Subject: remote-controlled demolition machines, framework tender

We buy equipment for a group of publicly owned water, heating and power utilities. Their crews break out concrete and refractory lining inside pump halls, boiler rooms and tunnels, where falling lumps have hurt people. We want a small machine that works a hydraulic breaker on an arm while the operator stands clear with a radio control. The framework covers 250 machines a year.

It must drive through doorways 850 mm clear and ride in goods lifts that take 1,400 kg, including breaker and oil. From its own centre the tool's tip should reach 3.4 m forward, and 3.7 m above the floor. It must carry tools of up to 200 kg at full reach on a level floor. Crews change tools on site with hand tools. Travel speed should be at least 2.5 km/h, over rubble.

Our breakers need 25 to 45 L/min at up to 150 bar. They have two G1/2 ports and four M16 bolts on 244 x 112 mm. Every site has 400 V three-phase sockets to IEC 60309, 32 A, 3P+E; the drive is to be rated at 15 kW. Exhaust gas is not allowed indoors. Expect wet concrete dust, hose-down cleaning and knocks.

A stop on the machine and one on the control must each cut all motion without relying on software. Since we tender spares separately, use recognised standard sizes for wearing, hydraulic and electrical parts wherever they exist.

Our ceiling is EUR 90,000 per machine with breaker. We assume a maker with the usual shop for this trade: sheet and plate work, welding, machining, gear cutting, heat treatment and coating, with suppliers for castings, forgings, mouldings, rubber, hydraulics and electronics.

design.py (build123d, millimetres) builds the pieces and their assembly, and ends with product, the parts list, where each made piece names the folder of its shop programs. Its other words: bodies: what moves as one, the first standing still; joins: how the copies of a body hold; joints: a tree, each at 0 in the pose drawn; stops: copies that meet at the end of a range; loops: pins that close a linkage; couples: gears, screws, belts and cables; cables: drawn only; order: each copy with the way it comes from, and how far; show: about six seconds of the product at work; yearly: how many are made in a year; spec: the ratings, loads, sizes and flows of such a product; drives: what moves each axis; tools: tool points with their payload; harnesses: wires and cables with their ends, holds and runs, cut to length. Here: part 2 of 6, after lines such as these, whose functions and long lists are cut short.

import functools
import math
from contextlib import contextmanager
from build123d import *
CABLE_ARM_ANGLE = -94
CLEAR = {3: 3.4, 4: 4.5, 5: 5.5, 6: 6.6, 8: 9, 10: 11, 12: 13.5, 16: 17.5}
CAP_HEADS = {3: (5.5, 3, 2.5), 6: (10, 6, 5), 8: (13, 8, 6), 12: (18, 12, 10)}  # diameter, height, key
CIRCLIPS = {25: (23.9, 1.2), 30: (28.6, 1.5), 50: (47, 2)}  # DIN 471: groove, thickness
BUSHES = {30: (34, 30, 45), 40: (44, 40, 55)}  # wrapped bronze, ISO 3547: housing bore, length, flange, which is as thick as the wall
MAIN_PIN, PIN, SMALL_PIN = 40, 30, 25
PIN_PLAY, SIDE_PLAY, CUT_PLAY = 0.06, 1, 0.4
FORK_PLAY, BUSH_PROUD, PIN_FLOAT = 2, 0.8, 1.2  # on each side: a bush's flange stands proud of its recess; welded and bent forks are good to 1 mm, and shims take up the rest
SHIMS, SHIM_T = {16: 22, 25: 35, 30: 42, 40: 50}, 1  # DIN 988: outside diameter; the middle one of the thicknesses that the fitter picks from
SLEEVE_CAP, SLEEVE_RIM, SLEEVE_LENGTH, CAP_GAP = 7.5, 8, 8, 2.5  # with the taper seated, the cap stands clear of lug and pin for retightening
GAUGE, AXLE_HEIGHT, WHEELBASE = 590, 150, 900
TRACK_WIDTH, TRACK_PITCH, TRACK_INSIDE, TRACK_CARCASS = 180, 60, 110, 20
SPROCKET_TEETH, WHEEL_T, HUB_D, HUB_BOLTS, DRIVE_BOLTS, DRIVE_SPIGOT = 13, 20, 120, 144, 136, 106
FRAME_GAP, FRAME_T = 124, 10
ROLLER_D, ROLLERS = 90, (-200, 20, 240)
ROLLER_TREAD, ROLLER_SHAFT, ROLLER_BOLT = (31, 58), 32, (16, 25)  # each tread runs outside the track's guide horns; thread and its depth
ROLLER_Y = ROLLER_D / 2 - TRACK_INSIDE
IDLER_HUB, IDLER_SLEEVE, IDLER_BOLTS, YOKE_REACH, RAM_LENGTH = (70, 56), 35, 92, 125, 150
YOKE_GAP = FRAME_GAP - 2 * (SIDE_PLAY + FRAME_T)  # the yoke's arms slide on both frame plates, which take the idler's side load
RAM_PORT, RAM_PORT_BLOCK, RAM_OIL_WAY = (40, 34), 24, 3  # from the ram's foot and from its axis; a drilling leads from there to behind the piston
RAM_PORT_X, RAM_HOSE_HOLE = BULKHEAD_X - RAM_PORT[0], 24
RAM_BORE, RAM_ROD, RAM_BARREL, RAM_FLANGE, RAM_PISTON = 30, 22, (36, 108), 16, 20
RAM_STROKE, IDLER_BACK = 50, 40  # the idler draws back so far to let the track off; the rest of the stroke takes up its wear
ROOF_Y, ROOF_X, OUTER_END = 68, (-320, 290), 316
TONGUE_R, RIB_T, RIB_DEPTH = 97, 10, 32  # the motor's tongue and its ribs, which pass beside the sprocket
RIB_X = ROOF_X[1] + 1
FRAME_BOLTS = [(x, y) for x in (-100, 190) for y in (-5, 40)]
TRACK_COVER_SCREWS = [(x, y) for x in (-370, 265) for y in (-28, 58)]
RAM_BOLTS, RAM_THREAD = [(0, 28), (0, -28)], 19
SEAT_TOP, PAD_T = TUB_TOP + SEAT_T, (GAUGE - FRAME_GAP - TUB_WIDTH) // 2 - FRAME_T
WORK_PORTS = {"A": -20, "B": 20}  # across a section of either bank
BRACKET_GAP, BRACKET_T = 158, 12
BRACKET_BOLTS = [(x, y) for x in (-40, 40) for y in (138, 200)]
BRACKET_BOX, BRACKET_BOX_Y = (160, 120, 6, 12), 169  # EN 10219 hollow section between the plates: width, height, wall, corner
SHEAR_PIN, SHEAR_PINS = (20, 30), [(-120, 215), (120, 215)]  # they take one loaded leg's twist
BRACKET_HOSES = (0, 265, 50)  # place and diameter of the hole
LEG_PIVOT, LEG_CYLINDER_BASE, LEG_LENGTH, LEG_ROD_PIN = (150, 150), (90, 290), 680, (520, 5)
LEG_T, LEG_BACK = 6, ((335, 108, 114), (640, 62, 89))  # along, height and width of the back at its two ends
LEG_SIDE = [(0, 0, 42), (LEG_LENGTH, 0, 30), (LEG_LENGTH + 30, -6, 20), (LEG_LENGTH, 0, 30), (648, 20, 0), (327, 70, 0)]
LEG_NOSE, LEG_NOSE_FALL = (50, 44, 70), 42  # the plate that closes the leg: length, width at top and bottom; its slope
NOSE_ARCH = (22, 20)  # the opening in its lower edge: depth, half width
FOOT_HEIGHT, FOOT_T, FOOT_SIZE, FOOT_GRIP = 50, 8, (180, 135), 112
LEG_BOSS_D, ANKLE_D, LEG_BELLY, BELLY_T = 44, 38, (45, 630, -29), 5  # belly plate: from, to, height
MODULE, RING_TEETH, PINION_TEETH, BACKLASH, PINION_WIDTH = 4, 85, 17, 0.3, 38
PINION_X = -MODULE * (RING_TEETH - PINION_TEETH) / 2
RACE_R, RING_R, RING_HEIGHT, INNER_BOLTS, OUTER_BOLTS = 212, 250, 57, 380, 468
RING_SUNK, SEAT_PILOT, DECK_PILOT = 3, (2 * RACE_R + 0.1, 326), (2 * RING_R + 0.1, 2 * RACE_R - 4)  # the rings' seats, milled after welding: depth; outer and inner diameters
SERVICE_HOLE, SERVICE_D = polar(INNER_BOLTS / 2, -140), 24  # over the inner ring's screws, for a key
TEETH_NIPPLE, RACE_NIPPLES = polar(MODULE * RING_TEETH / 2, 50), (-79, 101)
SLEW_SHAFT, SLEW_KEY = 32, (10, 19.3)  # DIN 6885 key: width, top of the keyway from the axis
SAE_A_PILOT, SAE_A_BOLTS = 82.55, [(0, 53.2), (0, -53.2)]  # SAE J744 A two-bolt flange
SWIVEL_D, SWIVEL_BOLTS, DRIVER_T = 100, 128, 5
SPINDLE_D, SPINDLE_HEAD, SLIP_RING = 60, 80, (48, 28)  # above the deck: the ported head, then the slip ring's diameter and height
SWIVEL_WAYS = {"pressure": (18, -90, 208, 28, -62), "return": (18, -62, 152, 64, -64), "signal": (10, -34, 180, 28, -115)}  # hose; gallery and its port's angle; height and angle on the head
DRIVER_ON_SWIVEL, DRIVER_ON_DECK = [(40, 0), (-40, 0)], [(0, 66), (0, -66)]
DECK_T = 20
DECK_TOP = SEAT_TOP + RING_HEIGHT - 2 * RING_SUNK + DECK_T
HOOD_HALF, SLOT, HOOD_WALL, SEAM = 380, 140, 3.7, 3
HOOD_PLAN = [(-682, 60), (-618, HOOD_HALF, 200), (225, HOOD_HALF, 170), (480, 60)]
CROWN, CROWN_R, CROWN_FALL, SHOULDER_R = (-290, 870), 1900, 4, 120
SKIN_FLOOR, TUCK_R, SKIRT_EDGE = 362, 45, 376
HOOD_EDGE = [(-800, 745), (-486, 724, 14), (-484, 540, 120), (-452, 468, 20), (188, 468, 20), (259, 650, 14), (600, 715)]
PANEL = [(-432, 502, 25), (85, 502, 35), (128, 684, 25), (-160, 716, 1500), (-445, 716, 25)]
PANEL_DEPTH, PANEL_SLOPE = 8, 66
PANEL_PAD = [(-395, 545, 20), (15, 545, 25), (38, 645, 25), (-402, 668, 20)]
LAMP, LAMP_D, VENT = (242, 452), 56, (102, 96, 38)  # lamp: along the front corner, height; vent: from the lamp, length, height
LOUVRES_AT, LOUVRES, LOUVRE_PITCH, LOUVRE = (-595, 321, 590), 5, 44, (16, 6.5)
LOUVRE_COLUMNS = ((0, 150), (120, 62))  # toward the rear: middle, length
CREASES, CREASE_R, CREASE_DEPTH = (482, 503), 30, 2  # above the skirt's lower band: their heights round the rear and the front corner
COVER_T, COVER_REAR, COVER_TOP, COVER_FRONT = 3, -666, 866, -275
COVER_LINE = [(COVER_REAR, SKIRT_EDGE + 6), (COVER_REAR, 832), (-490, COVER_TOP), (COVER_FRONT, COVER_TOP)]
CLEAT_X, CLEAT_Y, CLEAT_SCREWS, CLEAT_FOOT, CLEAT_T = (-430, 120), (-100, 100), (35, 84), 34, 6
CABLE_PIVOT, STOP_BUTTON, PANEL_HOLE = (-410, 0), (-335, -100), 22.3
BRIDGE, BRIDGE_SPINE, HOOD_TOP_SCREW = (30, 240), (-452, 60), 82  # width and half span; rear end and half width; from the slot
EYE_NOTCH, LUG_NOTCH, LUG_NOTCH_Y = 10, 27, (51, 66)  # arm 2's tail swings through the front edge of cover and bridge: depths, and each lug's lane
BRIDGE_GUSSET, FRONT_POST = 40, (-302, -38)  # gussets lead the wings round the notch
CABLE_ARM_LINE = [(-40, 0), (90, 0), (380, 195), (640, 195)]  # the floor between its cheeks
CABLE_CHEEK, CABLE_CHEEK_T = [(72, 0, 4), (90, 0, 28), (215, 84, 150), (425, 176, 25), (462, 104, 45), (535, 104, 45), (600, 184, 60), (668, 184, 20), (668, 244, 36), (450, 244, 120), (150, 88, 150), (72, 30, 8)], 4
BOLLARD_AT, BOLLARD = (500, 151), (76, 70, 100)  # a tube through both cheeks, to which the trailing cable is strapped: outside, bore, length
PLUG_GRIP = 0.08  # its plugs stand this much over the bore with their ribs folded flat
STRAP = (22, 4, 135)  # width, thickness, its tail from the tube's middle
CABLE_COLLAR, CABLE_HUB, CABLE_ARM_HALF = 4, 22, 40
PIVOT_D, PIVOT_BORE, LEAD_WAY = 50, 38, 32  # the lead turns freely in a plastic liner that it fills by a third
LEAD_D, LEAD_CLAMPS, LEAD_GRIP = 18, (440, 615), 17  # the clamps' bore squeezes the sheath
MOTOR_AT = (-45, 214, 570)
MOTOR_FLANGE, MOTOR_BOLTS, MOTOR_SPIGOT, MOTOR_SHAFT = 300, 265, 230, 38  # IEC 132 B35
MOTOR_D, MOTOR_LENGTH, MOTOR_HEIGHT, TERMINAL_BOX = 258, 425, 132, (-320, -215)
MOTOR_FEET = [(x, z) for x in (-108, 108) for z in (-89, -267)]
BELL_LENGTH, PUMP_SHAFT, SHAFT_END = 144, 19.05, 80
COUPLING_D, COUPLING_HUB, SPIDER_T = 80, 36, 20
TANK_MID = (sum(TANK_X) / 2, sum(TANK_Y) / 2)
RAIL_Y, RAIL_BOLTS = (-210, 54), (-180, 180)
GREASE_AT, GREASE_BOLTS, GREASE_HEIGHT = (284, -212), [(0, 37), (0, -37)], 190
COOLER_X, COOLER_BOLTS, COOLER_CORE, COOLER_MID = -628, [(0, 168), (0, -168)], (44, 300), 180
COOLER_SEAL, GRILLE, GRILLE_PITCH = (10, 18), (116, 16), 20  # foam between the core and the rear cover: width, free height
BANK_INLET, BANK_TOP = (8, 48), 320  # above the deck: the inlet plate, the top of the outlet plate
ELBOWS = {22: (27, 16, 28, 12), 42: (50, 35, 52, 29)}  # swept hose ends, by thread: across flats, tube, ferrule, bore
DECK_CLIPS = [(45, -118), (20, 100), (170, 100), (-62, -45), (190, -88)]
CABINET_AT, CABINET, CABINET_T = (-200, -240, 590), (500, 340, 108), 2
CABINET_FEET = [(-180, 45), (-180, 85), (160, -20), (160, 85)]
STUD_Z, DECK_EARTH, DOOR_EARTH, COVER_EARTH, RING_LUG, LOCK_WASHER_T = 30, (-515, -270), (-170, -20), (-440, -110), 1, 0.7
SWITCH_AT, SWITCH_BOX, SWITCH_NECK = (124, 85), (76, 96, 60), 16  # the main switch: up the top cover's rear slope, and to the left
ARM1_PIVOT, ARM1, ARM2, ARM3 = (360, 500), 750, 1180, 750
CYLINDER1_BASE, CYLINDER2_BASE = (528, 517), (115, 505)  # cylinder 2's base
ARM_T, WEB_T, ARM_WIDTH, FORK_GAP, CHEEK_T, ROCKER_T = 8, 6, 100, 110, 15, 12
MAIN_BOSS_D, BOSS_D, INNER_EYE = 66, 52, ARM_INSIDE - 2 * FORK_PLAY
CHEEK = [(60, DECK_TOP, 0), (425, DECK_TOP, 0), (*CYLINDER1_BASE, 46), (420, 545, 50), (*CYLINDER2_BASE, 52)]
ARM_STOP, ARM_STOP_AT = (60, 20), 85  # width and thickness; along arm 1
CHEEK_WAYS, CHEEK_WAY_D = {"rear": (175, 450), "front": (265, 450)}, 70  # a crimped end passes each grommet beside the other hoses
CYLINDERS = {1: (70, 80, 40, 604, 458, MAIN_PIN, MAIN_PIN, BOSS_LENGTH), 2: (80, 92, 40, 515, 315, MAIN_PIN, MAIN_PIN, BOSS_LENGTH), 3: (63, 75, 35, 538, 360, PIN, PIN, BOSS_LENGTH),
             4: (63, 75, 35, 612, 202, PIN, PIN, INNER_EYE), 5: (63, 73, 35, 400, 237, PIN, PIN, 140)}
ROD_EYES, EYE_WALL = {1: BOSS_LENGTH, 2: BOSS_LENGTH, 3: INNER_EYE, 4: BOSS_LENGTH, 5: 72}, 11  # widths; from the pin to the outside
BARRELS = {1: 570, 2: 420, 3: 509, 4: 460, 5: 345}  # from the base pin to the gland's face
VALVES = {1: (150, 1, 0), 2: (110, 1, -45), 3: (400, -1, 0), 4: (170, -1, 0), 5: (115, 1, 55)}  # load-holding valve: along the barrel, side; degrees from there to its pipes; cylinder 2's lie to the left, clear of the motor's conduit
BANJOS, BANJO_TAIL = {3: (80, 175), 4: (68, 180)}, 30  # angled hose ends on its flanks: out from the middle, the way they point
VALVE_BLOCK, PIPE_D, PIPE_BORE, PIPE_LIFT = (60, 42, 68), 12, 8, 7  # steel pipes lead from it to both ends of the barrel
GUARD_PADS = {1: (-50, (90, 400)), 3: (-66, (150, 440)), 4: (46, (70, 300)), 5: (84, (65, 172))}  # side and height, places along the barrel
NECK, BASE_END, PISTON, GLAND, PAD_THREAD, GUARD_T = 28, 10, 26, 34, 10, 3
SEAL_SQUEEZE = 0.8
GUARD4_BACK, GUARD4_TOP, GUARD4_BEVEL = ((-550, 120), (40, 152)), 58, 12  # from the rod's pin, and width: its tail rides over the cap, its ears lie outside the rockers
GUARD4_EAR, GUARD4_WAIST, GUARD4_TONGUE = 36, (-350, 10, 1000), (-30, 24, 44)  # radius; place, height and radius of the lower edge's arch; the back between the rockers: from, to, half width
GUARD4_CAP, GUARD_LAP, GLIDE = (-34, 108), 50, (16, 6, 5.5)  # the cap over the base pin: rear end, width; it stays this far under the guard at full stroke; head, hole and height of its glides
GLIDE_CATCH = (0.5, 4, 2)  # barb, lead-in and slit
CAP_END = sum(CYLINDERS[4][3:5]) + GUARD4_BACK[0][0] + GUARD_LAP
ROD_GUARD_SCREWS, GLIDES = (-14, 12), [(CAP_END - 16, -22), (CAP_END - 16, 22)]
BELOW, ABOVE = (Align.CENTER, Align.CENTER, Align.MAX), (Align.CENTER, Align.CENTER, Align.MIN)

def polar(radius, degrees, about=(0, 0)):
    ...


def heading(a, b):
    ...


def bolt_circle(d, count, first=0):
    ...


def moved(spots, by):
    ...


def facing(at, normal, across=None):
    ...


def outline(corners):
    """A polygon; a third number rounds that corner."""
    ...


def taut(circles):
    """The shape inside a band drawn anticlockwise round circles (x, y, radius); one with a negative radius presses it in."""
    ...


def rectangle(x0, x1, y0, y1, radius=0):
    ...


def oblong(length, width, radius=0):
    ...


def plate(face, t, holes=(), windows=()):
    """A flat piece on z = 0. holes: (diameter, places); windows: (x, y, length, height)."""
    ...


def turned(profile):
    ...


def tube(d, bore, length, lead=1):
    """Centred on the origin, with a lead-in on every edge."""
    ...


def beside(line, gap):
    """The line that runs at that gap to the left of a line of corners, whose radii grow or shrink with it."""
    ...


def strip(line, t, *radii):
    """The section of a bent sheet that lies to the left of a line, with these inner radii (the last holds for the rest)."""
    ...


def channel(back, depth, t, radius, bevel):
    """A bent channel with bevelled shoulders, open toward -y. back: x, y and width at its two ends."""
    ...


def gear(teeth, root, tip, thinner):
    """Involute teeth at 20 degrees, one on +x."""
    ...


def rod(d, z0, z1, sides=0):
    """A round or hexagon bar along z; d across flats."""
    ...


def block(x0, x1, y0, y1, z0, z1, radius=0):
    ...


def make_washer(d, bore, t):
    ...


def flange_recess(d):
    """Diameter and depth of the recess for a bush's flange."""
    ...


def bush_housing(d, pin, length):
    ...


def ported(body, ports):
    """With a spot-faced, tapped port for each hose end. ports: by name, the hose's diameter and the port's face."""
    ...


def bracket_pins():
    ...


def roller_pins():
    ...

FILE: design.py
def track_plate(front, holes, windows):
    with BuildSketch() as face:
        add(outline([(-500, -62, 45), (front, -62, 10), (front, 82, 10), (-500, 82, 60)]))
        for x in ROLLERS:
            add(taut([(x - 45, -60, 0), (x, ROLLER_Y, 27), (x + 45, -60, 0)]))
        if front > OUTER_END:
            add(taut([(ROOF_X[1], 82, 0), (ROOF_X[1], -62, 0), (WHEELBASE / 2, 0, TONGUE_R)]))
        with Locations((IDLER_BACK - RAM_STROKE / 2 - WHEELBASE / 2, 0)):
            SlotCenterToCenter(RAM_STROKE, SMALL_PIN + CUT_PLAY, mode=Mode.SUBTRACT)  # the idler's axle slides here
    return plate(face.sketch, FRAME_T, [(CLEAR[ROLLER_BOLT[0]], roller_pins()), *holes], windows)


def make_track_inner_plate():
    drive = (WHEELBASE / 2, 0)
    return track_plate(drive[0], [(DRIVE_SPIGOT + CUT_PLAY, [drive]), (CLEAR[10], moved(bolt_circle(DRIVE_BOLTS, 6), drive)), (CLEAR[16], FRAME_BOLTS), (RAM_HOSE_HOLE, [(RAM_PORT_X, 0)])], [])


def make_track_outer_plate():
    return track_plate(OUTER_END, [(6, TRACK_COVER_SCREWS)], [(45, 17, 350, 86)])


def make_track_roof():
    return plate(rectangle(*ROOF_X, -FRAME_GAP / 2, FRAME_GAP / 2), WEB_T)


def make_drive_rib():
    """It stands on the inner plate, along y = 0, and its root reaches across to the outer one."""
    root, length = OUTER_END - RIB_X, WHEELBASE / 2 - RIB_X + 20
    return plate(outline([(0, 0), (length, 0), (length, RIB_DEPTH - 14), (length - 60, RIB_DEPTH), (length - 115, RIB_DEPTH), (root, RIB_DEPTH + 16, 12), (root, FRAME_GAP), (0, FRAME_GAP)]), RIB_T)


def make_track_bulkhead():
    return plate(rectangle(-FRAME_GAP / 2, FRAME_GAP / 2, -16, ROOF_Y), FRAME_T, [(CLEAR[8], [(y, x) for x, y in RAM_BOLTS])])


def make_track_cover():
    return plate(outline([(-392, -44, 12), (285, -44, 8), (285, 76, 8), (-392, 76, 12)]), COVER_T, [(CLEAR[6], TRACK_COVER_SCREWS)], [(45, 48, 340, 24)])


def make_track_roller():
    r, (inner, outer), bore = ROLLER_D / 2, ROLLER_TREAD, ROLLER_SHAFT / 2 + 0.05
    side = [(25, inner - 1), (r - 2, inner - 1), (r, inner), (r, outer, 2), (26, outer), (26, outer - 2), (bore, outer - 2)]
    return turned([(x, -z, *radius) for x, z, *radius in side[::-1]] + side)


def make_roller_shaft():
    end, (d, depth) = FRAME_GAP / 2, ROLLER_BOLT
    half = [(ROLLER_SHAFT / 2, end - 1), (ROLLER_SHAFT / 2 - 1, end), (d / 2, end), (d / 2, end - depth), (0, end - depth)]
    return turned([(x, SHIM_T - z) for x, z in half[::-1]] + half)


def make_idler_disc():
    with BuildSketch() as face:
        Circle(TRACK_INSIDE)
    return plate(face.sketch, WHEEL_T, [(IDLER_HUB[0] + CUT_PLAY, [(0, 0)]), (CLEAR[8], bolt_circle(IDLER_BOLTS, 6, 30)), (42, bolt_circle(140, 6))])


def make_idler_hub():
    (d, width), seat = IDLER_HUB, -WHEEL_T / 2
    with BuildPart() as hub:
        add(tube(d, IDLER_SLEEVE + 0.1, width))
        with Locations((0, 0, seat - 12)):
            add(make_washer(IDLER_BOLTS + 18, d, 12))
        with Locations(*bolt_circle(IDLER_BOLTS, 6, 30)):
            Hole(4)
    return hub.part


def make_idler_sleeve():
    return tube(IDLER_SLEEVE, SMALL_PIN, YOKE_GAP - CUT_PLAY)  # the yoke is welded up round a gauge of this length


def make_yoke_arm():
    return plate(taut([(0, 0, 36), (YOKE_REACH, -22, 0), (YOKE_REACH, 22, 0)]), FRAME_T, [(SMALL_PIN, [(0, 0)])])


def make_yoke_bridge():
    return plate(oblong(FRAME_GAP - 2 * SIDE_PLAY, 60, 4), FRAME_T, [(CLEAR[10], [(0, 0)])])


def ram_ports():
    return {"ram": (10, facing((0, -RAM_PORT[1], RAM_PORT[0]), (0, -1, 0)))}


def make_tension_ram():
    """The barrel stands on its flange; the rod leaves it toward +z."""
    (d, length), (port, out), half = RAM_BARREL, RAM_PORT, RAM_PORT_BLOCK / 2
    way = (d + RAM_OIL_WAY) / 2
    with BuildPart() as ram:
        add(block(-16, 16, -38, 38, 0, RAM_FLANGE, 6))
        add(rod(d, 0, length))
        add(block(-half, half, -out, 0, 0, port + half))
        add(rod(RAM_BORE, RAM_FLANGE, RAM_FLANGE + RAM_PISTON + RAM_STROKE), mode=Mode.SUBTRACT)
        add(rod(RAM_ROD + 0.1, RAM_FLANGE, length), mode=Mode.SUBTRACT)
        with Locations(*RAM_BOLTS):
            add(rod(8, 0, RAM_THREAD), mode=Mode.SUBTRACT)
        with Locations((0, -way)):
            add(rod(RAM_OIL_WAY, RAM_FLANGE - RAM_OIL_WAY, port + RAM_OIL_WAY), mode=Mode.SUBTRACT)
        for z, ends in ((port, (way, out)), (RAM_FLANGE, (0, way))):
            with Locations(facing((0, 0, z), (0, -1, 0))):
                add(rod(RAM_OIL_WAY - 1, *ends), mode=Mode.SUBTRACT)
    return ported(ram.part, ram_ports())


def make_tension_rod():
    """With its piston, run out until the track is taut."""
    foot = RAM_FLANGE + IDLER_BACK
    with BuildPart() as part:
        add(rod(RAM_BORE - 0.1, foot, foot + RAM_PISTON))
        add(rod(RAM_ROD, foot, RAM_LENGTH))
        add(rod(10, RAM_LENGTH - 20, RAM_LENGTH), mode=Mode.SUBTRACT)
    return part.part


# ---- Outriggers

def make_bracket_plate(*holes):
    (px, py), (bx, by) = LEG_PIVOT, LEG_CYLINDER_BASE
    return plate(taut([(-px, py, 48), (px, py, 48), (bx, by + 10, 52), (-bx, by + 10, 52)]), BRACKET_T, [(PIN, bracket_pins()), (CLEAR[16], BRACKET_BOLTS), (BRACKET_HOSES[2], [BRACKET_HOSES[:2]]), *holes])


def make_bracket_back():
    return make_bracket_plate((SHEAR_PIN[0], SHEAR_PINS))


def make_spring_pin():
    d, length = SHEAR_PIN
    with BuildPart() as pin:
        add(tube(d, 0.6 * d, length))
        add(block(0, d, -1, 1, -length, length), mode=Mode.SUBTRACT)
    return pin.part


def make_bracket_tube():
    return tube(32, 18, BRACKET_GAP, 0)


def make_bracket_box():
    width, height, wall, corner = BRACKET_BOX
    return plate(oblong(width, height, corner) - oblong(width - 2 * wall, height - 2 * wall, corner - wall), BRACKET_GAP)


def leg_flank(side):
    """The outer face of a leg's side, which leans in toward the foot; its normal points to +z."""
    (x0, y0, w0), (x1, y1, w1) = LEG_BACK
    lean = Vector(x1 - x0, y1 - y0) * ((w0 - w1) / 2 / math.dist((x0, y0), (x1, y1)) ** 2)
    return Plane((0, 0, side * (w0 / 2 + lean.dot(Vector(x0, y0)))), (1, 0, -side * lean.X), lean * side + Vector(0, 0, 1))


def make_leg():
    with BuildPart() as leg:
        add(channel(LEG_BACK, 55, LEG_T, 14, 21))
        for side in (1, -1):
            with BuildSketch(leg_flank(side)):
                add(taut(LEG_SIDE))
            extrude(amount=-side * LEG_T)
            with BuildSketch(leg_flank(side)):
                for (x, y), d in (((0, 0), BOSS_D), (LEG_ROD_PIN, LEG_BOSS_D), ((LEG_LENGTH, 0), ANKLE_D)):
                    middle = leg_flank(side).offset(-side * LEG_T / 2)
                    with Locations(middle.to_local_coords(middle.intersect(Axis((x, y, 0), (0, 0, 1))))):
                        Circle(d / 2 + 0.25)
            extrude(amount=2 * LEG_T, both=True, mode=Mode.SUBTRACT)
    return leg.part


def make_leg_belly():
    x0, x1, y = LEG_BELLY
    half = [leg_flank(1).offset(-LEG_T).intersect(Axis((x, y + BELLY_T, 0), (0, 0, 1))).Z for x in (x0, x1)]
    return plate(outline([(x0, -half[0]), (x1, -half[1]), (x1, half[1]), (x0, half[0])]), BELLY_T)


def make_leg_nose():
    length, top, bottom = LEG_NOSE
    side = [(0, top / 2), (length / 2, bottom / 2), (length, bottom / 2)]
    depth, half = NOSE_ARCH
    arch = [(length, -half), (length - depth, -half, half - 6), (length - depth, half, half - 6), (length, half)]
    return plate(outline([(x, -y) for x, y in side] + arch + side[::-1]), BELLY_T)


def make_leg_hub():
    return bush_housing(BOSS_D, PIN, BRACKET_GAP - 2 * FORK_PLAY)


def make_leg_boss():
    return tube(LEG_BOSS_D, PIN, (FOOT_GRIP - ROD_EYES[5]) / 2 - FORK_PLAY)


def make_ankle_tube():
    return tube(ANKLE_D, SMALL_PIN, FOOT_GRIP - 2 * FRAME_T - 2 * SIDE_PLAY)


def make_foot_sole():
    half = FOOT_SIZE[0] / 2
    with BuildPart() as sole:
        with BuildSketch():
            add(strip([(20 - half, 0), (half - 22, 0), (half + 20, 24)], FOOT_T, 18))
        extrude(amount=FOOT_SIZE[1] / 2, both=True)
    return sole.part


def make_foot_lug():
    return plate(taut([(-44, FOOT_T - FOOT_HEIGHT, 0), (44, FOOT_T - FOOT_HEIGHT, 0), (0, 0, 27)]), FRAME_T, [(SMALL_PIN, [(0, 0)])])


# ---- Cylinders and their guards: the base pin on z, the rod toward +x

def cylinder_port(k, side):
    """Where a hose meets the cylinder's load-holding valve, with z the way that it leaves."""
    (x, face, _), length, r = VALVES[k], VALVE_BLOCK[0], CYLINDERS[k][1] / 2
    if k in BANJOS:
        out, turn = BANJOS[k]
        return facing((x, face * (r - 4), side * out), (*polar(1, turn), 0)) * Pos(0, 0, BANJO_TAIL)
    way = 1 if k == 2 else -1
    return facing((x + way * length / 2, r + 8, side * 22), (way, 0, 0))


def cylinder_ports(k):
    """Those that take straight hose ends."""
    return {way: (15, cylinder_port(k, side)) for way, side in zip(WORK_PORTS, (-1, 1)) if k in (1, 2)}


def eye_bore(pin, width, way):
    """The seat of an eye's two bushes, and the hole for its grease nipple toward way along x."""
    recess, depth = flange_recess(pin)
    with BuildPart() as bore:
        Cylinder(BUSHES[pin][0] / 2, width)
        with Locations((0, 0, width / 2), (0, 0, -width / 2)):
            Cylinder(recess / 2, 2 * depth)
        with Locations(facing((0, 0, 0), (way, 0, 0))):
            add(rod(6, 0, pin))
    return bore.part


def make_cylinder_barrel(k):
    bore, outside, shaft, _, _, pin, _, width = CYLINDERS[k]
    front, (valve, face, turn), (length, deep, wide) = BARRELS[k], VALVES[k], VALVE_BLOCK
    tail, head, pipe = NECK + BASE_END, front - GLAND, outside / 2 + PIPE_LIFT
    y, z = polar(face * pipe, turn)
    with BuildPart() as barrel:
        with Locations(Rot(0, 90, 0)):
            add(turned([(0, NECK), (outside / 2, NECK, 6), (outside / 2, front, 3), (0, front)]))
        Cylinder(pin / 2 + EYE_WALL, width)
        add(block(0, NECK + 1, -20, 20, -18, 18))
        add(eye_bore(pin, width, -1), mode=Mode.SUBTRACT)
        with Locations((valve, face * (outside / 2 - 3))):
            Box(length, deep, max(wide, 2 * abs(z) + PIPE_D + 4))
        for side in (1, -1) * (k in BANJOS):
            with Locations(facing((valve, face * (outside / 2 - 4), 0), (0, 0, side))):
                add(rod(19, wide / 2, BANJOS[k][0] + 11, 6))
            with Locations(cylinder_port(k, side)):
                add(rod(18, -BANJO_TAIL, 0))
        height, pads = GUARD_PADS.get(k, (0, ()))
        for x in pads:
            with Locations(facing((x, height, 0), (0, height, 0))):
                Cylinder(11, abs(height), align=BELOW)
                Cylinder(4, PAD_THREAD, align=BELOW, mode=Mode.SUBTRACT)
        for x in (tail + 5, head - 5):  # the two chambers' ports
            run = abs(valve - x) - length / 2
            for port, line, over, mode in ((16, PIPE_D, 7, Mode.ADD), (PIPE_BORE + 1, PIPE_BORE, 4.5, Mode.SUBTRACT)):
                with Locations(facing((x, 0, 0), (0, y, z))):
                    add(rod(port, 0, pipe + over), mode=mode)
                with Locations(facing((x, y, z), (valve - x, 0, 0))):
                    add(rod(line, 0, run), mode=mode)
        with Locations(Rot(0, 90, 0)):
            for d, z0, z1 in ((bore, tail, head), (shaft + 0.1, head, front), (shaft + 10, front - 20, front - 13)):  # the last is the rod seal's groove
                add(rod(d, z0, z1), mode=Mode.SUBTRACT)
    return ported(barrel.part, cylinder_ports(k))


def make_cylinder_rod(k):
    """Drawn closed, with its piston, and the stop tube that meets the gland at full stroke."""
    bore, _, shaft, closed, stroke, _, pin, _ = CYLINDERS[k]
    tail, r, stop = NECK + BASE_END, bore / 2 - 0.05, BARRELS[k] - GLAND - stroke
    with BuildPart() as part:
        with Locations(Rot(0, 90, 0)):
            add(turned([(0, tail), (r, tail), (r, tail + 9), (r - 5, tail + 9), (r - 5, tail + 17), (r, tail + 17), (r, tail + PISTON), (shaft / 2, tail + PISTON), (shaft / 2, closed - NECK + 2), (13, closed - 16), (0, closed - 16)]))
            add(rod(shaft + 10, tail + PISTON, stop))
        with Locations((closed, 0)):
            Cylinder(pin / 2 + EYE_WALL, ROD_EYES[k])
            if k == 4:
                add(block(-22, 22, 0, GUARD4_TOP - GUARD_T, -15, 15))
                with Locations(*[facing((x, GUARD4_TOP - GUARD_T, 0), (0, 1, 0)) for x in ROD_GUARD_SCREWS]):
                    Cylinder(4, PAD_THREAD, align=BELOW, mode=Mode.SUBTRACT)
            add(eye_bore(pin, ROD_EYES[k], 1), mode=Mode.SUBTRACT)
    return part.part


def lip_seal(seat, lip, width):
    waist = (seat + lip) / 2
    return turned([(seat, -width / 2), (waist, -width / 2), (lip, -1), (lip, 1), (waist, width / 2), (seat, width / 2)])


def make_piston_seal(k):
    return lip_seal(CYLINDERS[k][0] / 2 - 5.05, CYLINDERS[k][0] / 2 + SEAL_SQUEEZE, 8)


def make_rod_seal(k):
    return lip_seal(CYLINDERS[k][2] / 2 + 5, CYLINDERS[k][2] / 2 - SEAL_SQUEEZE, 7)


def guard(back, bevel, flank, screws, holes=(), nip=-1):
    """A sheet channel over a cylinder. flank: its lower edge, from the far end back; holes: (x, y, diameter) through both flanks; nip: cut off the near end of its back."""
    (x0, top, _), (x1, _, _) = back
    with BuildPart() as part:
        add(channel(back, 170, GUARD_T, GUARD_T, bevel))
        with BuildSketch():
            add(outline([(x0 + nip, top + 1), (x1 + 1, top + 1), *flank]))
            for x, y, d in holes:
                with Locations((x, y)):
                    Circle(d / 2, mode=Mode.SUBTRACT)
        extrude(amount=100, both=True, mode=Mode.INTERSECT)
        with Locations(*[facing((x, top, 0), (0, 1, 0)) for x in screws]):
            Hole(CLEAR[8] / 2)
    return part.part


def barrel_guard(k, x0, x1, widths, bevel, flank, *cuts):
    top = abs(GUARD_PADS[k][0]) + GUARD_T
    return guard(((x0, top, widths[0]), (x1, top, widths[1])), bevel, flank, GUARD_PADS[k][1], *cuts)


def make_leg_guard():
    return barrel_guard(5, -24, 470, (154, 138), 24, [(471, 18), (60, -60, 40), (-25, -46)], [(0, 0, PIN + 1)])


def make_cylinder_1_guard():
    end = BARRELS[1] - 3
    return barrel_guard(1, 40, end, (92, 92), 20, [(end + 1, 6), (39, 6)])


def make_cylinder_3_guard():
    return barrel_guard(3, 70, 575, (80, 80), 14, [(576, 30), (69, 20)], [(VALVES[3][0], 30, 30)])


def make_cylinder_4_guard():
    """One waisted cover that goes with the rod, whose pin is on z."""
    tail, (root, tip, half), top = GUARD4_BACK[0][0], GUARD4_TONGUE, GUARD4_TOP
    with BuildPart() as part:
        add(channel([(x, top, width) for x, width in GUARD4_BACK], 170, GUARD_T, GUARD_T, GUARD4_BEVEL))
        with BuildSketch():
            add(outline([(tail, top + 1), (tail, -10, 8), GUARD4_WAIST, (-45, -GUARD4_EAR, 200), (0, -GUARD4_EAR), (0, GUARD4_EAR), (root, GUARD4_EAR, 3), (root, top + 1)]))
            Circle(GUARD4_EAR)
            Circle(PIN / 2 + SLEEVE_RIM + SIDE_PLAY, mode=Mode.SUBTRACT)
        extrude(amount=100, both=True, mode=Mode.INTERSECT)
        with BuildSketch(Plane.XZ.offset(-top)):
            add(outline([(root, -half), (tip, -half, 15), (tip, half, 15), (root, half)]))
            with Locations(*[(x, 0) for x in ROD_GUARD_SCREWS]):
                Circle(CLEAR[8] / 2, mode=Mode.SUBTRACT)
        extrude(amount=GUARD_T)
    return part.part


def make_cylinder_4_cap():
    """Over the base pin; it runs on under the guard's tail."""
    rear, width = GUARD4_CAP
    with BuildPart() as cap:
        add(barrel_guard(4, rear, CAP_END, (width, width), GUARD4_BEVEL, [(CAP_END + 1, 10), (65, -14, 30), (12, -38, 30), (rear - 1, -20), (rear - 1, 14), (-18, 32)], [(0, 0, PIN + 2 * (SLEEVE_RIM + SIDE_PLAY))], 16))
        with Locations(facing((0, GUARD_PADS[4][0] + GUARD_T, 0), (0, 1, 0), (1, 0, 0))), Locations(*GLIDES):
            Hole(GLIDE[1] / 2)
    return cap.part


def make_glide():
    """The halves of its split stem spring out behind the sheet."""
    (head, hole, height), (barb, nose, slit) = GLIDE, GLIDE_CATCH
    r, under = (hole - 0.2) / 2, -GUARD_T - 0.2
    with BuildPart() as glide:
        add(turned([(0, under - nose), (r - barb, under - nose), (hole / 2 + barb, under), (r, under), (r, 0), (head / 2, 0), (head / 2, height, 3), (0, height)]))
        Box(slit, head, nose - under, align=(Align.CENTER, Align.CENTER, Align.MAX), mode=Mode.SUBTRACT)
    return glide.part


# ---- Slew

def race(gap):
    return [(RACE_R + gap, 20), (RACE_R + 8 + gap, 28), (RACE_R + gap, 36)]  # the row of balls


def make_slew_inner_ring():
    pitch, top = MODULE * RING_TEETH / 2, RING_HEIGHT - 9
    with BuildPart() as ring:
        add(turned([(150, 0), (RACE_R, 0), *race(0), (RACE_R, top), (150, top)]))
        extrude(gear(RING_TEETH, pitch - 0.75 * MODULE, pitch + 1.25 * MODULE, -BACKLASH), top, (0, 0, 1), mode=Mode.SUBTRACT)
        with Locations(*[(x, y, top) for x, y in bolt_circle(INNER_BOLTS, 16, 11.25)]):
            CounterBoreHole(CLEAR[12] / 2, 10, 12)
    return ring.part


def make_slew_outer_ring():
    with BuildPart() as ring:
        add(turned([(RING_R, 9), (RACE_R + 0.08, 9), *race(0.08), (RACE_R + 0.08, RING_HEIGHT), (RING_R, RING_HEIGHT)]))
        with Locations(*bolt_circle(OUTER_BOLTS, 16)):
            add(rod(12, RING_HEIGHT - 26, RING_HEIGHT), mode=Mode.SUBTRACT)
        with Locations(*race_nipples()):
            Hole(3, RING_R - RACE_R)
    return ring.part


def race_nipples():
    return [Rot(0, 0, turn) * facing((RING_R, 0, race(0)[1][1]), (1, 0, 0)) for turn in RACE_NIPPLES]

def make_slew_pinion():
    pitch = MODULE * PINION_TEETH / 2
    with BuildPart() as pinion:
        extrude(gear(PINION_TEETH, pitch - 1.25 * MODULE, pitch + MODULE, BACKLASH), PINION_WIDTH, (0, 0, 1))
        Hole(SLEW_SHAFT / 2)
        add(block(0, SLEW_KEY[1], -SLEW_KEY[0] / 2, SLEW_KEY[0] / 2, 0, PINION_WIDTH), mode=Mode.SUBTRACT)
    return pinion.part


def sae_flange(hole):
    return plate(taut([(*SAE_A_BOLTS[1], 14), (0, 0, 48), (*SAE_A_BOLTS[0], 14), (0, 0, 48)]), 15, [(hole, SAE_A_BOLTS)])


PINION_TOP, SLEW_MOTOR_TOP = -DECK_T - 1, 150
SLEW_MOTOR_PORTS = {way: (15, Pos(x, -20, SLEW_MOTOR_TOP)) for way, x in WORK_PORTS.items()}


def make_slew_motor_case():
    with BuildPart() as case:
        add(sae_flange(CLEAR[12]))
        add(rod(SAE_A_PILOT - 0.05, -6, 0))
        add(rod(80, 15, 70))  # brake
        add(block(-42, 42, -38, 38, 70, SLEW_MOTOR_TOP, 14))
        add(rod(SLEW_SHAFT + 8.1, -6, 60), mode=Mode.SUBTRACT)
    return ported(case.part, SLEW_MOTOR_PORTS)


def make_slew_motor_shaft():
    end = PINION_TOP - PINION_WIDTH + 0.5
    with BuildPart() as shaft:
        add(rod(SLEW_SHAFT + 8, PINION_TOP, 59.9))
        add(rod(SLEW_SHAFT - 0.02, end, PINION_TOP))
        add(block(0, SLEW_KEY[1] - 0.3, 0.02 - SLEW_KEY[0] / 2, SLEW_KEY[0] / 2 - 0.02, end + 3, PINION_TOP - 3))
        add(rod(8, end, end + 20), mode=Mode.SUBTRACT)
    return shaft.part


HOUSING_PORTS = {name: (d, Rot(0, 0, turn) * facing((SWIVEL_D / 2 - 2, 0, z), (1, 0, 0))) for name, (d, z, turn, _, _) in SWIVEL_WAYS.items()}
SPINDLE_PORTS = {name: (d, Rot(0, 0, turn) * facing((SPINDLE_D / 2 - 3, 0, DECK_TOP - SEAT_TOP + z), (1, 0, 0))) for name, (d, _, _, z, turn) in SWIVEL_WAYS.items()}


def make_swivel_housing():
    with BuildPart() as housing:
        add(rod(SWIVEL_D, -125, 0))
        add(rod(148, 0, 10))
        add(rod(SPINDLE_D + 0.1, -110, 10), mode=Mode.SUBTRACT)
        with Locations(*bolt_circle(SWIVEL_BOLTS, 4, 45)):
            Hole(CLEAR[8] / 2)
    return ported(housing.part, HOUSING_PORTS)


def make_swivel_spindle():
    deck = DECK_TOP - SEAT_TOP
    with BuildPart() as spindle:
        add(rod(SPINDLE_D, -109.9, deck + SPINDLE_HEAD))
        add(rod(SWIVEL_D, 10.2, deck))
        add(rod(SLIP_RING[0], deck + SPINDLE_HEAD, deck + SPINDLE_HEAD + SLIP_RING[1]))
        with Locations(*[(0, 0, way[1]) for way in SWIVEL_WAYS.values()]):
            add(tube(62, 48, 12, 0), mode=Mode.SUBTRACT)  # galleries
        with Locations(*DRIVER_ON_SWIVEL):
            add(rod(8, deck - 18, deck), mode=Mode.SUBTRACT)
    return ported(spindle.part, SPINDLE_PORTS)


def make_swivel_driver():
    return plate(taut([(*DRIVER_ON_DECK[1], 15), (0, 0, 54), (*DRIVER_ON_DECK[0], 15), (0, 0, 54)]), DRIVER_T, [(61, [(0, 0)]), (CLEAR[8], DRIVER_ON_SWIVEL + DRIVER_ON_DECK)])


# ---- Deck

MOTOR = facing(MOTOR_AT, (1, 0, 0), (0, 1, 0))
CABINET_BACK = facing(CABINET_AT, (0, -1, 0), (1, 0, 0))
CLEATS = [Pos(x, side * (HOOD_HALF - HOOD_WALL), DECK_TOP) * Rot(0, 0, -90 * side) for side in (1, -1) for x in CLEAT_X] + [Pos(COVER_REAR + COVER_T, y, DECK_TOP) for y in CLEAT_Y]


def point(frame, *at):
    return tuple((frame * Pos(*at)).position)


def motor_mounts():
    return [point(MOTOR, x, 0, z)[:2] for x, z in MOTOR_FEET]


def cabinet_mounts():
    return [point(CABINET_BACK, x, 0, z)[:2] for x, z in CABINET_FEET]


def rail_bolts():
    return [(TANK_MID[0] + x, y) for x in RAIL_BOLTS for y in RAIL_Y]


def make_deck():
    left = [(COVER_REAR + 12, 100), *beside(HOOD_PLAN, -18)[1:3], (405, 126, 10)]
    cleats = [point(at, CLEAT_FOOT, 0)[:2] for at in CLEATS]
    with BuildPart() as deck:
        add(plate(outline(left + [(x, -y, *r) for x, y, *r in left[::-1]]), DECK_T, [
            (SWIVEL_D + 4, [(0, 0)]), (SAE_A_PILOT, [(PINION_X, 0)]), (SERVICE_D, [SERVICE_HOLE]), (CLEAR[12], bolt_circle(OUTER_BOLTS, 16)), (12, moved(SAE_A_BOLTS, (PINION_X, 0))), (10, motor_mounts() + rail_bolts()),
            (8, DRIVER_ON_DECK + cleats + cabinet_mounts() + moved(COOLER_BOLTS, (COOLER_X, 0)) + moved(GREASE_BOLTS, GREASE_AT)), (6, DECK_CLIPS + [DECK_EARTH, TEETH_NIPPLE])]))
        add(make_washer(*DECK_PILOT, RING_SUNK), mode=Mode.SUBTRACT)
    return deck.part


def make_deck_cheek():
    return plate(taut(CHEEK), CHEEK_T, [(MAIN_PIN, [ARM1_PIVOT, CYLINDER1_BASE, CYLINDER2_BASE]), (CHEEK_WAY_D, CHEEK_WAYS.values())])


def make_arm_stop():
    return plate(oblong(ARM_STOP[0], FORK_GAP), ARM_STOP[1])


def make_cover_cleat():
    with BuildPart() as cleat:
        with BuildSketch(Plane.XZ):
            add(strip([(0, CLEAT_SCREWS[1] + 11), (0, 0), (CLEAT_FOOT + 13, 0)], CLEAT_T, CLEAT_T))
        extrude(amount=18, both=True)
        with Locations((CLEAT_FOOT, 0)):
            Hole(CLEAR[8] / 2)
        with Locations(*[facing((0, 0, z), (1, 0, 0)) for z in CLEAT_SCREWS]):
            Hole(3)
    return cleat.part


# ---- Covers: the left ones are drawn, the right ones are their mirror images

FRONT_CORNER = Plane((*HOOD_PLAN[2][:2], 0), (*polar(-1, heading(*HOOD_PLAN[2:])), 0), (*polar(1, heading(*HOOD_PLAN[2:]) + 90), 0))
HOOD_TOPS = {side: Location((CROWN[0], side * SLOT, CROWN[1]), (-side * CROWN_FALL, 0, 0)) * Pos(0, side * HOOD_TOP_SCREW) for side in (1, -1)}
PIVOT_TOP = CABLE_COLLAR + ARM_T + CABLE_HUB + 7
SWING_STOP = point(Pos(*CABLE_PIVOT) * Rot(0, 0, CABLE_ARM_ANGLE), 45, CABLE_ARM_HALF + CAP_HEADS[8][0] / 2)[:2]
SWITCH = Pos(COVER_LINE[1][0], SWITCH_AT[1], COVER_LINE[1][1]) * Rot(0, -heading(*COVER_LINE[1:3]), 0) * Pos(SWITCH_AT[0], 0)
COVER_POSTS = [(x, side * y) for x, y in (SWING_STOP, FRONT_POST) for side in (1, -1)]  # the heads of the first two screws stop the cable arm
LAMP_AT = FRONT_CORNER.from_local_coords((-LAMP[0], LAMP[1]))


def corner_plane(at, *seam):
    """A corner's seam and openings are all cut square to this plane."""
    x, z = polar(1, heading(*seam))
    return Plane(at, (-1, x, 0), (x, 1, z))


FRONT_CUT, REAR_CUT = corner_plane(LAMP_AT, *HOOD_EDGE[-2:]), corner_plane(LOUVRES_AT, *HOOD_EDGE[1::-1])


@functools.cache
def skin(inset):
    """The left half of the hood as one solid, smaller all round by inset."""
    slope, plan = math.radians(PANEL_SLOPE), beside(HOOD_PLAN, -inset)
    rear, *rest = outline(plan).edges().sort_by_distance((*plan[1][:2], 0))
    with BuildPart() as body:
        with BuildSketch(Plane.XY.offset(SKIN_FLOOR + inset)):
            with BuildLine():
                add(rest)
                Bezier(rear @ 0, plan[1][:2], rear @ 1, weights=[1, math.cos(rear.length / rear.radius / 2), 1])
            make_face()
        extrude(amount=600, dir=(0, 0, 1))
        with Locations(Location((CROWN[0], SLOT, CROWN[1]), (90 - CROWN_FALL, 0, 0)) * Pos(0, -CROWN_R)):
            Cylinder(CROWN_R - inset, 900, rotation=(0, 0, -90), mode=Mode.INTERSECT)
        for end, radius in ((-1, SHOULDER_R), (0, TUCK_R)):
            fillet(body.faces().sort_by(Axis.Z)[end].edges().filter_by(lambda e: e.center().Y > 80), radius - inset)
        ease = inset * math.tan((math.pi / 2 - slope) / 2)
        floor = Plane.XZ.offset(inset + PANEL_DEPTH - HOOD_HALF)
        for corners, grow, height, mode in ((PANEL, ease - PANEL_DEPTH * math.tan(slope), PANEL_DEPTH + 1, Mode.SUBTRACT), (PANEL_PAD, -ease, PANEL_DEPTH / 2, Mode.ADD)):
            for rise in (0, height):
                with BuildSketch(floor.offset(-rise)):
                    add(outline(beside([corners[-1], *corners, corners[0]], -grow + rise * math.tan(slope) * (1 if mode == Mode.ADD else -1))[1:-1]))
            loft(ruled=True, mode=mode)
    return body.part


@functools.cache
def cover_skin(inset, above):
    """That of a hood, or that of a skirt, with a crease round each corner."""
    plan = beside(HOOD_PLAN, CREASE_R - CREASE_DEPTH)
    with BuildPart() as body:
        add(skin(inset))
        for z, end in zip(() if above else CREASES, (-1, 1)):
            path = Pos(0, 0, z) * Wire(outline(plan).edges().sort_by(Axis((0, 0, 0), (end, 0, 0)))[-2:])
            with BuildSketch(Plane(path @ 0, (0, 0, 1), path % 0)):
                Circle(CREASE_R + inset)
            sweep(path=path, mode=Mode.SUBTRACT)
    return body.part


def trim_outline(above):
    """Seen from the side: all above the seam, or all below it."""
    edge, far = (HOOD_EDGE, 1000) if above else (beside(HOOD_EDGE, -SEAM), SKIRT_EDGE)
    return outline([*edge, (edge[-1][0], far), (edge[0][0], far)])


@functools.cache
def side_cover(above):
    with BuildPart() as cover:
        add(cover_skin(0, above))
        add(cover_skin(HOOD_WALL, above), mode=Mode.SUBTRACT)
        with BuildSketch(Plane.XZ.offset(-SLOT)):
            add(trim_outline(above))
        extrude(amount=HOOD_HALF, dir=(0, 1, 0), mode=Mode.INTERSECT)
        with Locations(*[facing((x, HOOD_HALF, DECK_TOP + CLEAT_SCREWS[above]), (0, 1, 0)) for x in CLEAT_X], *[HOOD_TOPS[1]] * above):
            Hole(CLEAR[6] / 2, 10)
    return cover.part


def make_left_hood():
    return side_cover(True)


def skirt_openings():
    """Each corner's plane, with what is cut through it."""
    with BuildSketch() as front:
        Circle(LAMP_D / 2 + 1)
        with Locations((VENT[0], 0)):
            RectangleRounded(*VENT[1:], 8)
    with BuildSketch() as rear:
        for x, length in LOUVRE_COLUMNS:
            with Locations((x, 0)), GridLocations(0, LOUVRE_PITCH, 1, LOUVRES):
                RectangleRounded(length, *LOUVRE)
    return (FRONT_CUT, front.sketch), (REAR_CUT, rear.sketch)


@functools.cache
def make_left_skirt():
    with BuildPart() as skirt:
        add(side_cover(False))
        for plane, openings in skirt_openings():
            extrude(plane * openings, 80, both=True, mode=Mode.SUBTRACT)
    return skirt.part


def mirrored(piece, plane=Plane.XZ):
    with BuildPart() as part:
        add(piece.mirror(plane))
    return part.part


def make_right_hood():
    return mirrored(make_left_hood())


def make_right_skirt():
    return mirrored(make_left_skirt())


def tail_notch():
    (inner, outer), floor = LUG_NOTCH_Y, COVER_FRONT - LUG_NOTCH
    left = [(COVER_FRONT + 1, outer + LUG_NOTCH + 1), (floor, outer, 5), (floor, inner, 5), (COVER_FRONT - EYE_NOTCH, inner, 5)]
    return Pos(0, 0, COVER_TOP - COVER_T - ARM_T) * plate(outline(left + [(x, -y, *r) for x, y, *r in left[::-1]]), ARM_T + COVER_T)


def make_top_cover():
    with BuildPart() as cover:
        with BuildSketch(Plane.XZ):
            add(strip(COVER_LINE[::-1], COVER_T, 300, SHOULDER_R))
        extrude(amount=SLOT - SEAM, both=True)
        add(tail_notch(), mode=Mode.SUBTRACT)
        for d, spots in ((PIVOT_D + CUT_PLAY, [CABLE_PIVOT]), (PANEL_HOLE, [STOP_BUTTON]), (CLEAR[6], [COVER_EARTH]), (CLEAR[8], COVER_POSTS)):
            with Locations(*[(x, y, COVER_TOP) for x, y in spots]):
                Hole(d / 2, 10)
        with Locations(SWITCH):
            Hole(PANEL_HOLE / 2, 10)
        with BuildSketch(Plane.YZ.offset(COVER_REAR)):
            with Locations((0, 608)), GridLocations(GRILLE[0] + 8, GRILLE_PITCH, 2, 11):
                SlotOverall(*GRILLE)  # the cooler's outlet
            with Locations((0, 468)), GridLocations(0, GRILLE_PITCH, 1, 3):
                SlotOverall(156, GRILLE[1])
            with Locations(*[(y, DECK_TOP + z) for y in CLEAT_Y for z in CLEAT_SCREWS]):
                Circle(CLEAR[6] / 2)
        extrude(amount=COVER_T, mode=Mode.SUBTRACT)
    return cover.part


def make_cover_bridge():
    """Under the top cover: it takes the cable arm's load to the posts, and its wings carry the hoods."""
    top, fall, (width, half), (rear, spine) = COVER_TOP - COVER_T, math.radians(CROWN_FALL), BRIDGE, BRIDGE_SPINE
    knee = SLOT + (CROWN[1] - top - HOOD_WALL / math.cos(fall) - width ** 2 / 8 / CROWN_R) / math.tan(fall)
    tip, back = top - (half - knee) * math.tan(fall), CROWN[0] - width / 2
    with BuildPart() as bridge:
        with BuildSketch(Plane.YZ.offset(CROWN[0])):
            add(strip([(half, tip), (knee, top), (-knee, top), (-half, tip)], ARM_T, 20))
        extrude(amount=width / 2, both=True)
        add(block(rear, CROWN[0], -spine, spine, top - ARM_T, top, 10))
        with BuildSketch(Plane.XY.offset(top - ARM_T)):
            add(outline([(back, spine + BRIDGE_GUSSET), (back - BRIDGE_GUSSET, spine), (back - BRIDGE_GUSSET, -spine), (back, -spine - BRIDGE_GUSSET)]))
        extrude(amount=ARM_T)
        add(tail_notch(), mode=Mode.SUBTRACT)
        for d, spots in ((PIVOT_D + CUT_PLAY / 2, [CABLE_PIVOT]), (CLEAR[8], COVER_POSTS)):
            with Locations(*[(x, y, top) for x, y in spots]):
                Hole(d / 2, ARM_T)
        with Locations(*HOOD_TOPS.values()):
            Hole(3, 2 * ARM_T)
    return bridge.part


def make_cable_pivot():
    r, bore, seat, (groove, t) = (PIVOT_D - PIN_PLAY) / 2, PIVOT_BORE / 2, CABLE_COLLAR + ARM_T + CABLE_HUB + 0.2, CIRCLIPS[PIVOT_D]
    return turned([(bore + 1, -8), (r - 1, -8), (r, -7), (r, 0), (36, 0), (36, CABLE_COLLAR), (r, CABLE_COLLAR), (r, seat), (groove / 2, seat), (groove / 2, seat + t + 0.1),
                   (r, seat + t + 0.1), (r, PIVOT_TOP - 1), (r - 1, PIVOT_TOP), (bore + 1, PIVOT_TOP), (bore, PIVOT_TOP - 1), (bore, -7)])


def make_lead_bush():
    r, bore = PIVOT_BORE / 2, LEAD_WAY / 2
    return turned([(bore, -14, 2), (r - 0.5, -14), (r, -12), (r, PIVOT_TOP), (r + 5, PIVOT_TOP), (r + 5, PIVOT_TOP + 5), (bore, PIVOT_TOP + 5, 5)])


def make_cable_arm():
    with BuildPart() as arm:
        with BuildSketch(Plane.XZ):
            add(strip(CABLE_ARM_LINE, ARM_T, 20))
        extrude(amount=CABLE_ARM_HALF, both=True)
        Hole(PIVOT_D / 2 + 0.5)
        with Locations(*[(x, y) for x in LEAD_CLAMPS for y in beside_lanes([0])]):
            Hole(3)
    return arm.part


def make_cable_arm_cheek():
    return plate(outline(CABLE_CHEEK), CABLE_CHEEK_T, [(BOLLARD[0] + CUT_PLAY, [BOLLARD_AT])])


def make_cable_bollard():
    return tube(*BOLLARD, lead=0)


def make_bollard_cap():
    r, bore = BOLLARD[0] / 2 + 2, (BOLLARD[1] + PLUG_GRIP) / 2
    return turned([(0, 5), (bore - 3, 2), (bore - 3, -16), (bore - 1, -16), (bore, -13), (bore, 0), (r, 0), (r, 7, 5), (0, 10)])


def make_cable_strap():
    """Buckled round the bollard, with its tail hanging down."""
    (width, t, tail), r = STRAP, BOLLARD[0] / 2
    with BuildSketch() as face:
        Circle(r + t)
        add(rectangle(-t / 2, t / 2, -tail, 0))
        add(rectangle(-2 * t, 2 * t, -r - 14, -r + 4, 3))
        Circle(r, mode=Mode.SUBTRACT)
    return plate(face.sketch, width)


def make_cable_arm_hub():
    return tube(PIVOT_D + 16, PIVOT_D, CABLE_HUB)


def make_supply_plug():
    """IEC 60309, 3P+E; it hangs from z = 0."""
    return turned([(0, -45), (27, -45), (33, -120), (33, -150), (41, -154), (41, -180), (29, -180), (29, -220), (0, -220)])


def make_supply_coupler():
    with BuildPart() as coupler:
        add(turned([(0, -220), (29, -220), (29, -180), (38, -180), (38, -255), (34, -262), (28, -350), (0, -350)]))
        add(block(-22, 22, 34, 50, -225, -184, 5))  # the lid's hinge
    return coupler.part


def make_plug_cap():
    with BuildPart() as cap:
        add(turned([(0, 0), (20, 0), (31, -12), (31, -45), (0, -45)]))
        with PolarLocations(33, 10):
            add(rod(9, -45, 0), mode=Mode.SUBTRACT)
    return cap.part


def make_work_light():
    return turned([(0, -42), (18, -42), (LAMP_D / 2, -28), (LAMP_D / 2, 0), (35, 0), (33, 7), (28, 7), (28, 3), (0, 3)])


def make_light_lens():
    return turned([(0, 3), (28, 3), (28, 7), (16, 11), (0, 12)])


def make_stop_body():
    with BuildPart() as body:
        add(rod(29.5, 0, 11))
        add(rod(22, -13, 0))
    return body.part


def make_stop_head():
    return turned([(0, 11), (9, 11), (9, 20), (20, 20, 1.5), (20, 39, 9), (0, 39)])


def make_stop_contacts():
    with BuildPart() as contacts:
        add(block(-15, 15, -15, 15, -19, -13, 2))
        add(block(-19, 19, -10, 10, -47, -19))
    return contacts.part


# ---- Power pack

def make_motor_housing():
    """The flange's face on z = 0, the shaft toward +z, the feet toward -y."""
    front, back = -63, 103 - MOTOR_LENGTH
    with BuildPart() as housing:
        with BuildSketch(Plane.XY.offset(back)):
            Circle(113)
            with PolarLocations(MOTOR_D / 2 - 12, 36):
                Rectangle(24, 4.6)
        extrude(amount=front - back)
        add(rod(224, front, -14))
        add(rod(MOTOR_FLANGE, -14, 0))
        add(rod(MOTOR_SPIGOT, 0, 4))
        add(block(-60, 60, 100, 188, *TERMINAL_BOX))
        for x0, x1 in ((-130, -55), (55, 130)):
            add(block(x0, x1, -MOTOR_HEIGHT, 15 - MOTOR_HEIGHT, -290, -66))
        add(block(-72, 72, 4 - MOTOR_HEIGHT, -80, -290, -66))
        with Locations(*bolt_circle(MOTOR_BOLTS, 4, 45)):
            Hole(7.5, 14)
        with Locations(*[facing((x, -MOTOR_HEIGHT, z), (0, 1, 0)) for x, z in MOTOR_FEET]):
            Hole(6, 15)
        Hole(MOTOR_SHAFT / 2 + 0.05)
        add(rod(126, back + 20, front - 10), mode=Mode.SUBTRACT)  # the stator's bore
    return housing.part


def make_motor_cowl():
    r = MOTOR_D / 2
    with BuildPart() as cowl:
        with Locations((0, 0, -MOTOR_LENGTH)):
            add(turned([(0, 0), (r, 0, 14), (r, 103), (r - 4, 103), (r - 4, 3, 10), (0, 3)]))
            with PolarLocations(70, 18):
                Box(70, 8, 10, mode=Mode.SUBTRACT)
    return cowl.part


def make_motor_rotor():
    with BuildPart() as rotor:
        add(rod(MOTOR_SHAFT, 26 - MOTOR_LENGTH, SHAFT_END))
        add(rod(124, 125 - MOTOR_LENGTH, -75))
        add(block(-5, 5, 0, 22, 10, 75))  # key
        with Locations((0, 0, 52 - MOTOR_LENGTH)), PolarLocations(55, 7):
            Box(80, 3, 40)  # fan
    return rotor.part


def make_bell_housing():
    with BuildPart() as bell:
        add(turned([(MOTOR_SPIGOT / 2 + 0.03, 0), (MOTOR_FLANGE / 2, 0), (MOTOR_FLANGE / 2, 18), (120, 18), (74, BELL_LENGTH), (SAE_A_PILOT / 2, BELL_LENGTH), (SAE_A_PILOT / 2, BELL_LENGTH - 18), (72, BELL_LENGTH - 18), (MOTOR_SPIGOT / 2 + 0.03, 8)]))
        with Locations(*bolt_circle(MOTOR_BOLTS, 4, 45)):
            Hole(6)
        with Locations(*SAE_A_BOLTS):
            Hole(5)
    return bell.part


def coupling_jaws(count, height):
    with BuildPart() as jaws:
        with BuildSketch():
            with PolarLocations(0, count):
                add(outline([(0, 0), polar(COUPLING_D, -12), polar(COUPLING_D, 12)]))
            Circle(COUPLING_D / 2, mode=Mode.INTERSECT)
            Circle(26, mode=Mode.SUBTRACT)
        extrude(amount=height)
    return jaws.part


def make_coupling_hub(bore, key, key_top):
    """Its jaws stand on z = 0."""
    with BuildPart() as hub:
        Cylinder(COUPLING_D / 2, COUPLING_HUB, align=BELOW)
        add(coupling_jaws(4, SPIDER_T - 2))
        Hole(bore / 2)
        add(block(-key / 2, key / 2, 0, key_top, -COUPLING_HUB, 0), mode=Mode.SUBTRACT)
        with Locations(facing((0, -COUPLING_D / 2, -COUPLING_HUB / 2), (0, -1, 0))):
            Hole(4, COUPLING_D / 2)
    return hub.part


def make_coupling_spider():
    with BuildPart() as spider:
        add(make_washer(COUPLING_D - 1, MOTOR_SHAFT, SPIDER_T))
        add(coupling_jaws(8, SPIDER_T), mode=Mode.SUBTRACT)
    return spider.part


def make_set_screw(d, length):
    with BuildPart() as screw:
        Cylinder(d / 2, length, align=BELOW)
        add(rod(d / 2, -d / 2, 0, 6), mode=Mode.SUBTRACT)
    return screw.part


PORT_DEPTH = 16
PUMP_PORTS = {42: facing((0, 62, 120), (0, 1, 0), (0, 0, -1)), 22: facing((0, -25, 165), (0, 0, 1), (-1, 0, 0))}  # suction, pressure
BANK_OUTLET, COOLER_OUTLET = Pos(-20, 22, BANK_TOP), Pos(0, -125, COOLER_MID + COOLER_CORE[1] / 2)


def elbow_mouth(d):
    """Where the hose leaves a swept end, toward +x."""
    bend = 1.25 * ELBOWS[d][1]
    return bend + 36, 0, bend + 18


def swept(d, bore, upright, radius, angle, onward):
    """A tube that rises on z and bends toward +x."""
    with BuildPart() as pipe:
        with BuildLine(Plane.XZ) as path:
            bend = JernArc(Line((0, 0), (0, upright)) @ 1, (0, 1), radius, -angle)
            Line(bend @ 1, bend @ 1 + (bend % 1) * onward)
        with BuildSketch():
            Circle(d / 2)
            Circle(bore / 2, mode=Mode.SUBTRACT)
        sweep(path=path.wire())
    return pipe.part


def make_hose_elbow(d):
    (flats, pipe, ferrule, bore), (reach, _, height) = ELBOWS[d], elbow_mouth(d)
    with BuildPart() as elbow:
        add(rod(d, 2 - PORT_DEPTH, 0))
        add(rod(flats, 0, 14, 6))
        Hole(bore / 2)
        add(swept(pipe, bore, 18, height - 18, 90, 4))
        with Locations(facing((reach, 0, height), (-1, 0, 0))):
            add(make_washer(ferrule, bore, 32))
    return elbow.part


def make_pump_case():
    with BuildPart() as pump:
        add(sae_flange(CLEAR[10]))
        add(rod(SAE_A_PILOT - 0.05, -6, 0))
        add(rod(84, 15, 60))
        add(block(-56, 56, -62, 62, 60, 165, 22))
        add(block(56, 84, -20, 30, 80, 160, 4))  # load-sensing regulator
        for d, at in PUMP_PORTS.items():
            with Locations(at):
                Hole(d / 2, PORT_DEPTH)
        add(rod(PUMP_SHAFT + 0.1, -6, 70), mode=Mode.SUBTRACT)
        add(rod(74, 70, 140), mode=Mode.SUBTRACT)
    return pump.part
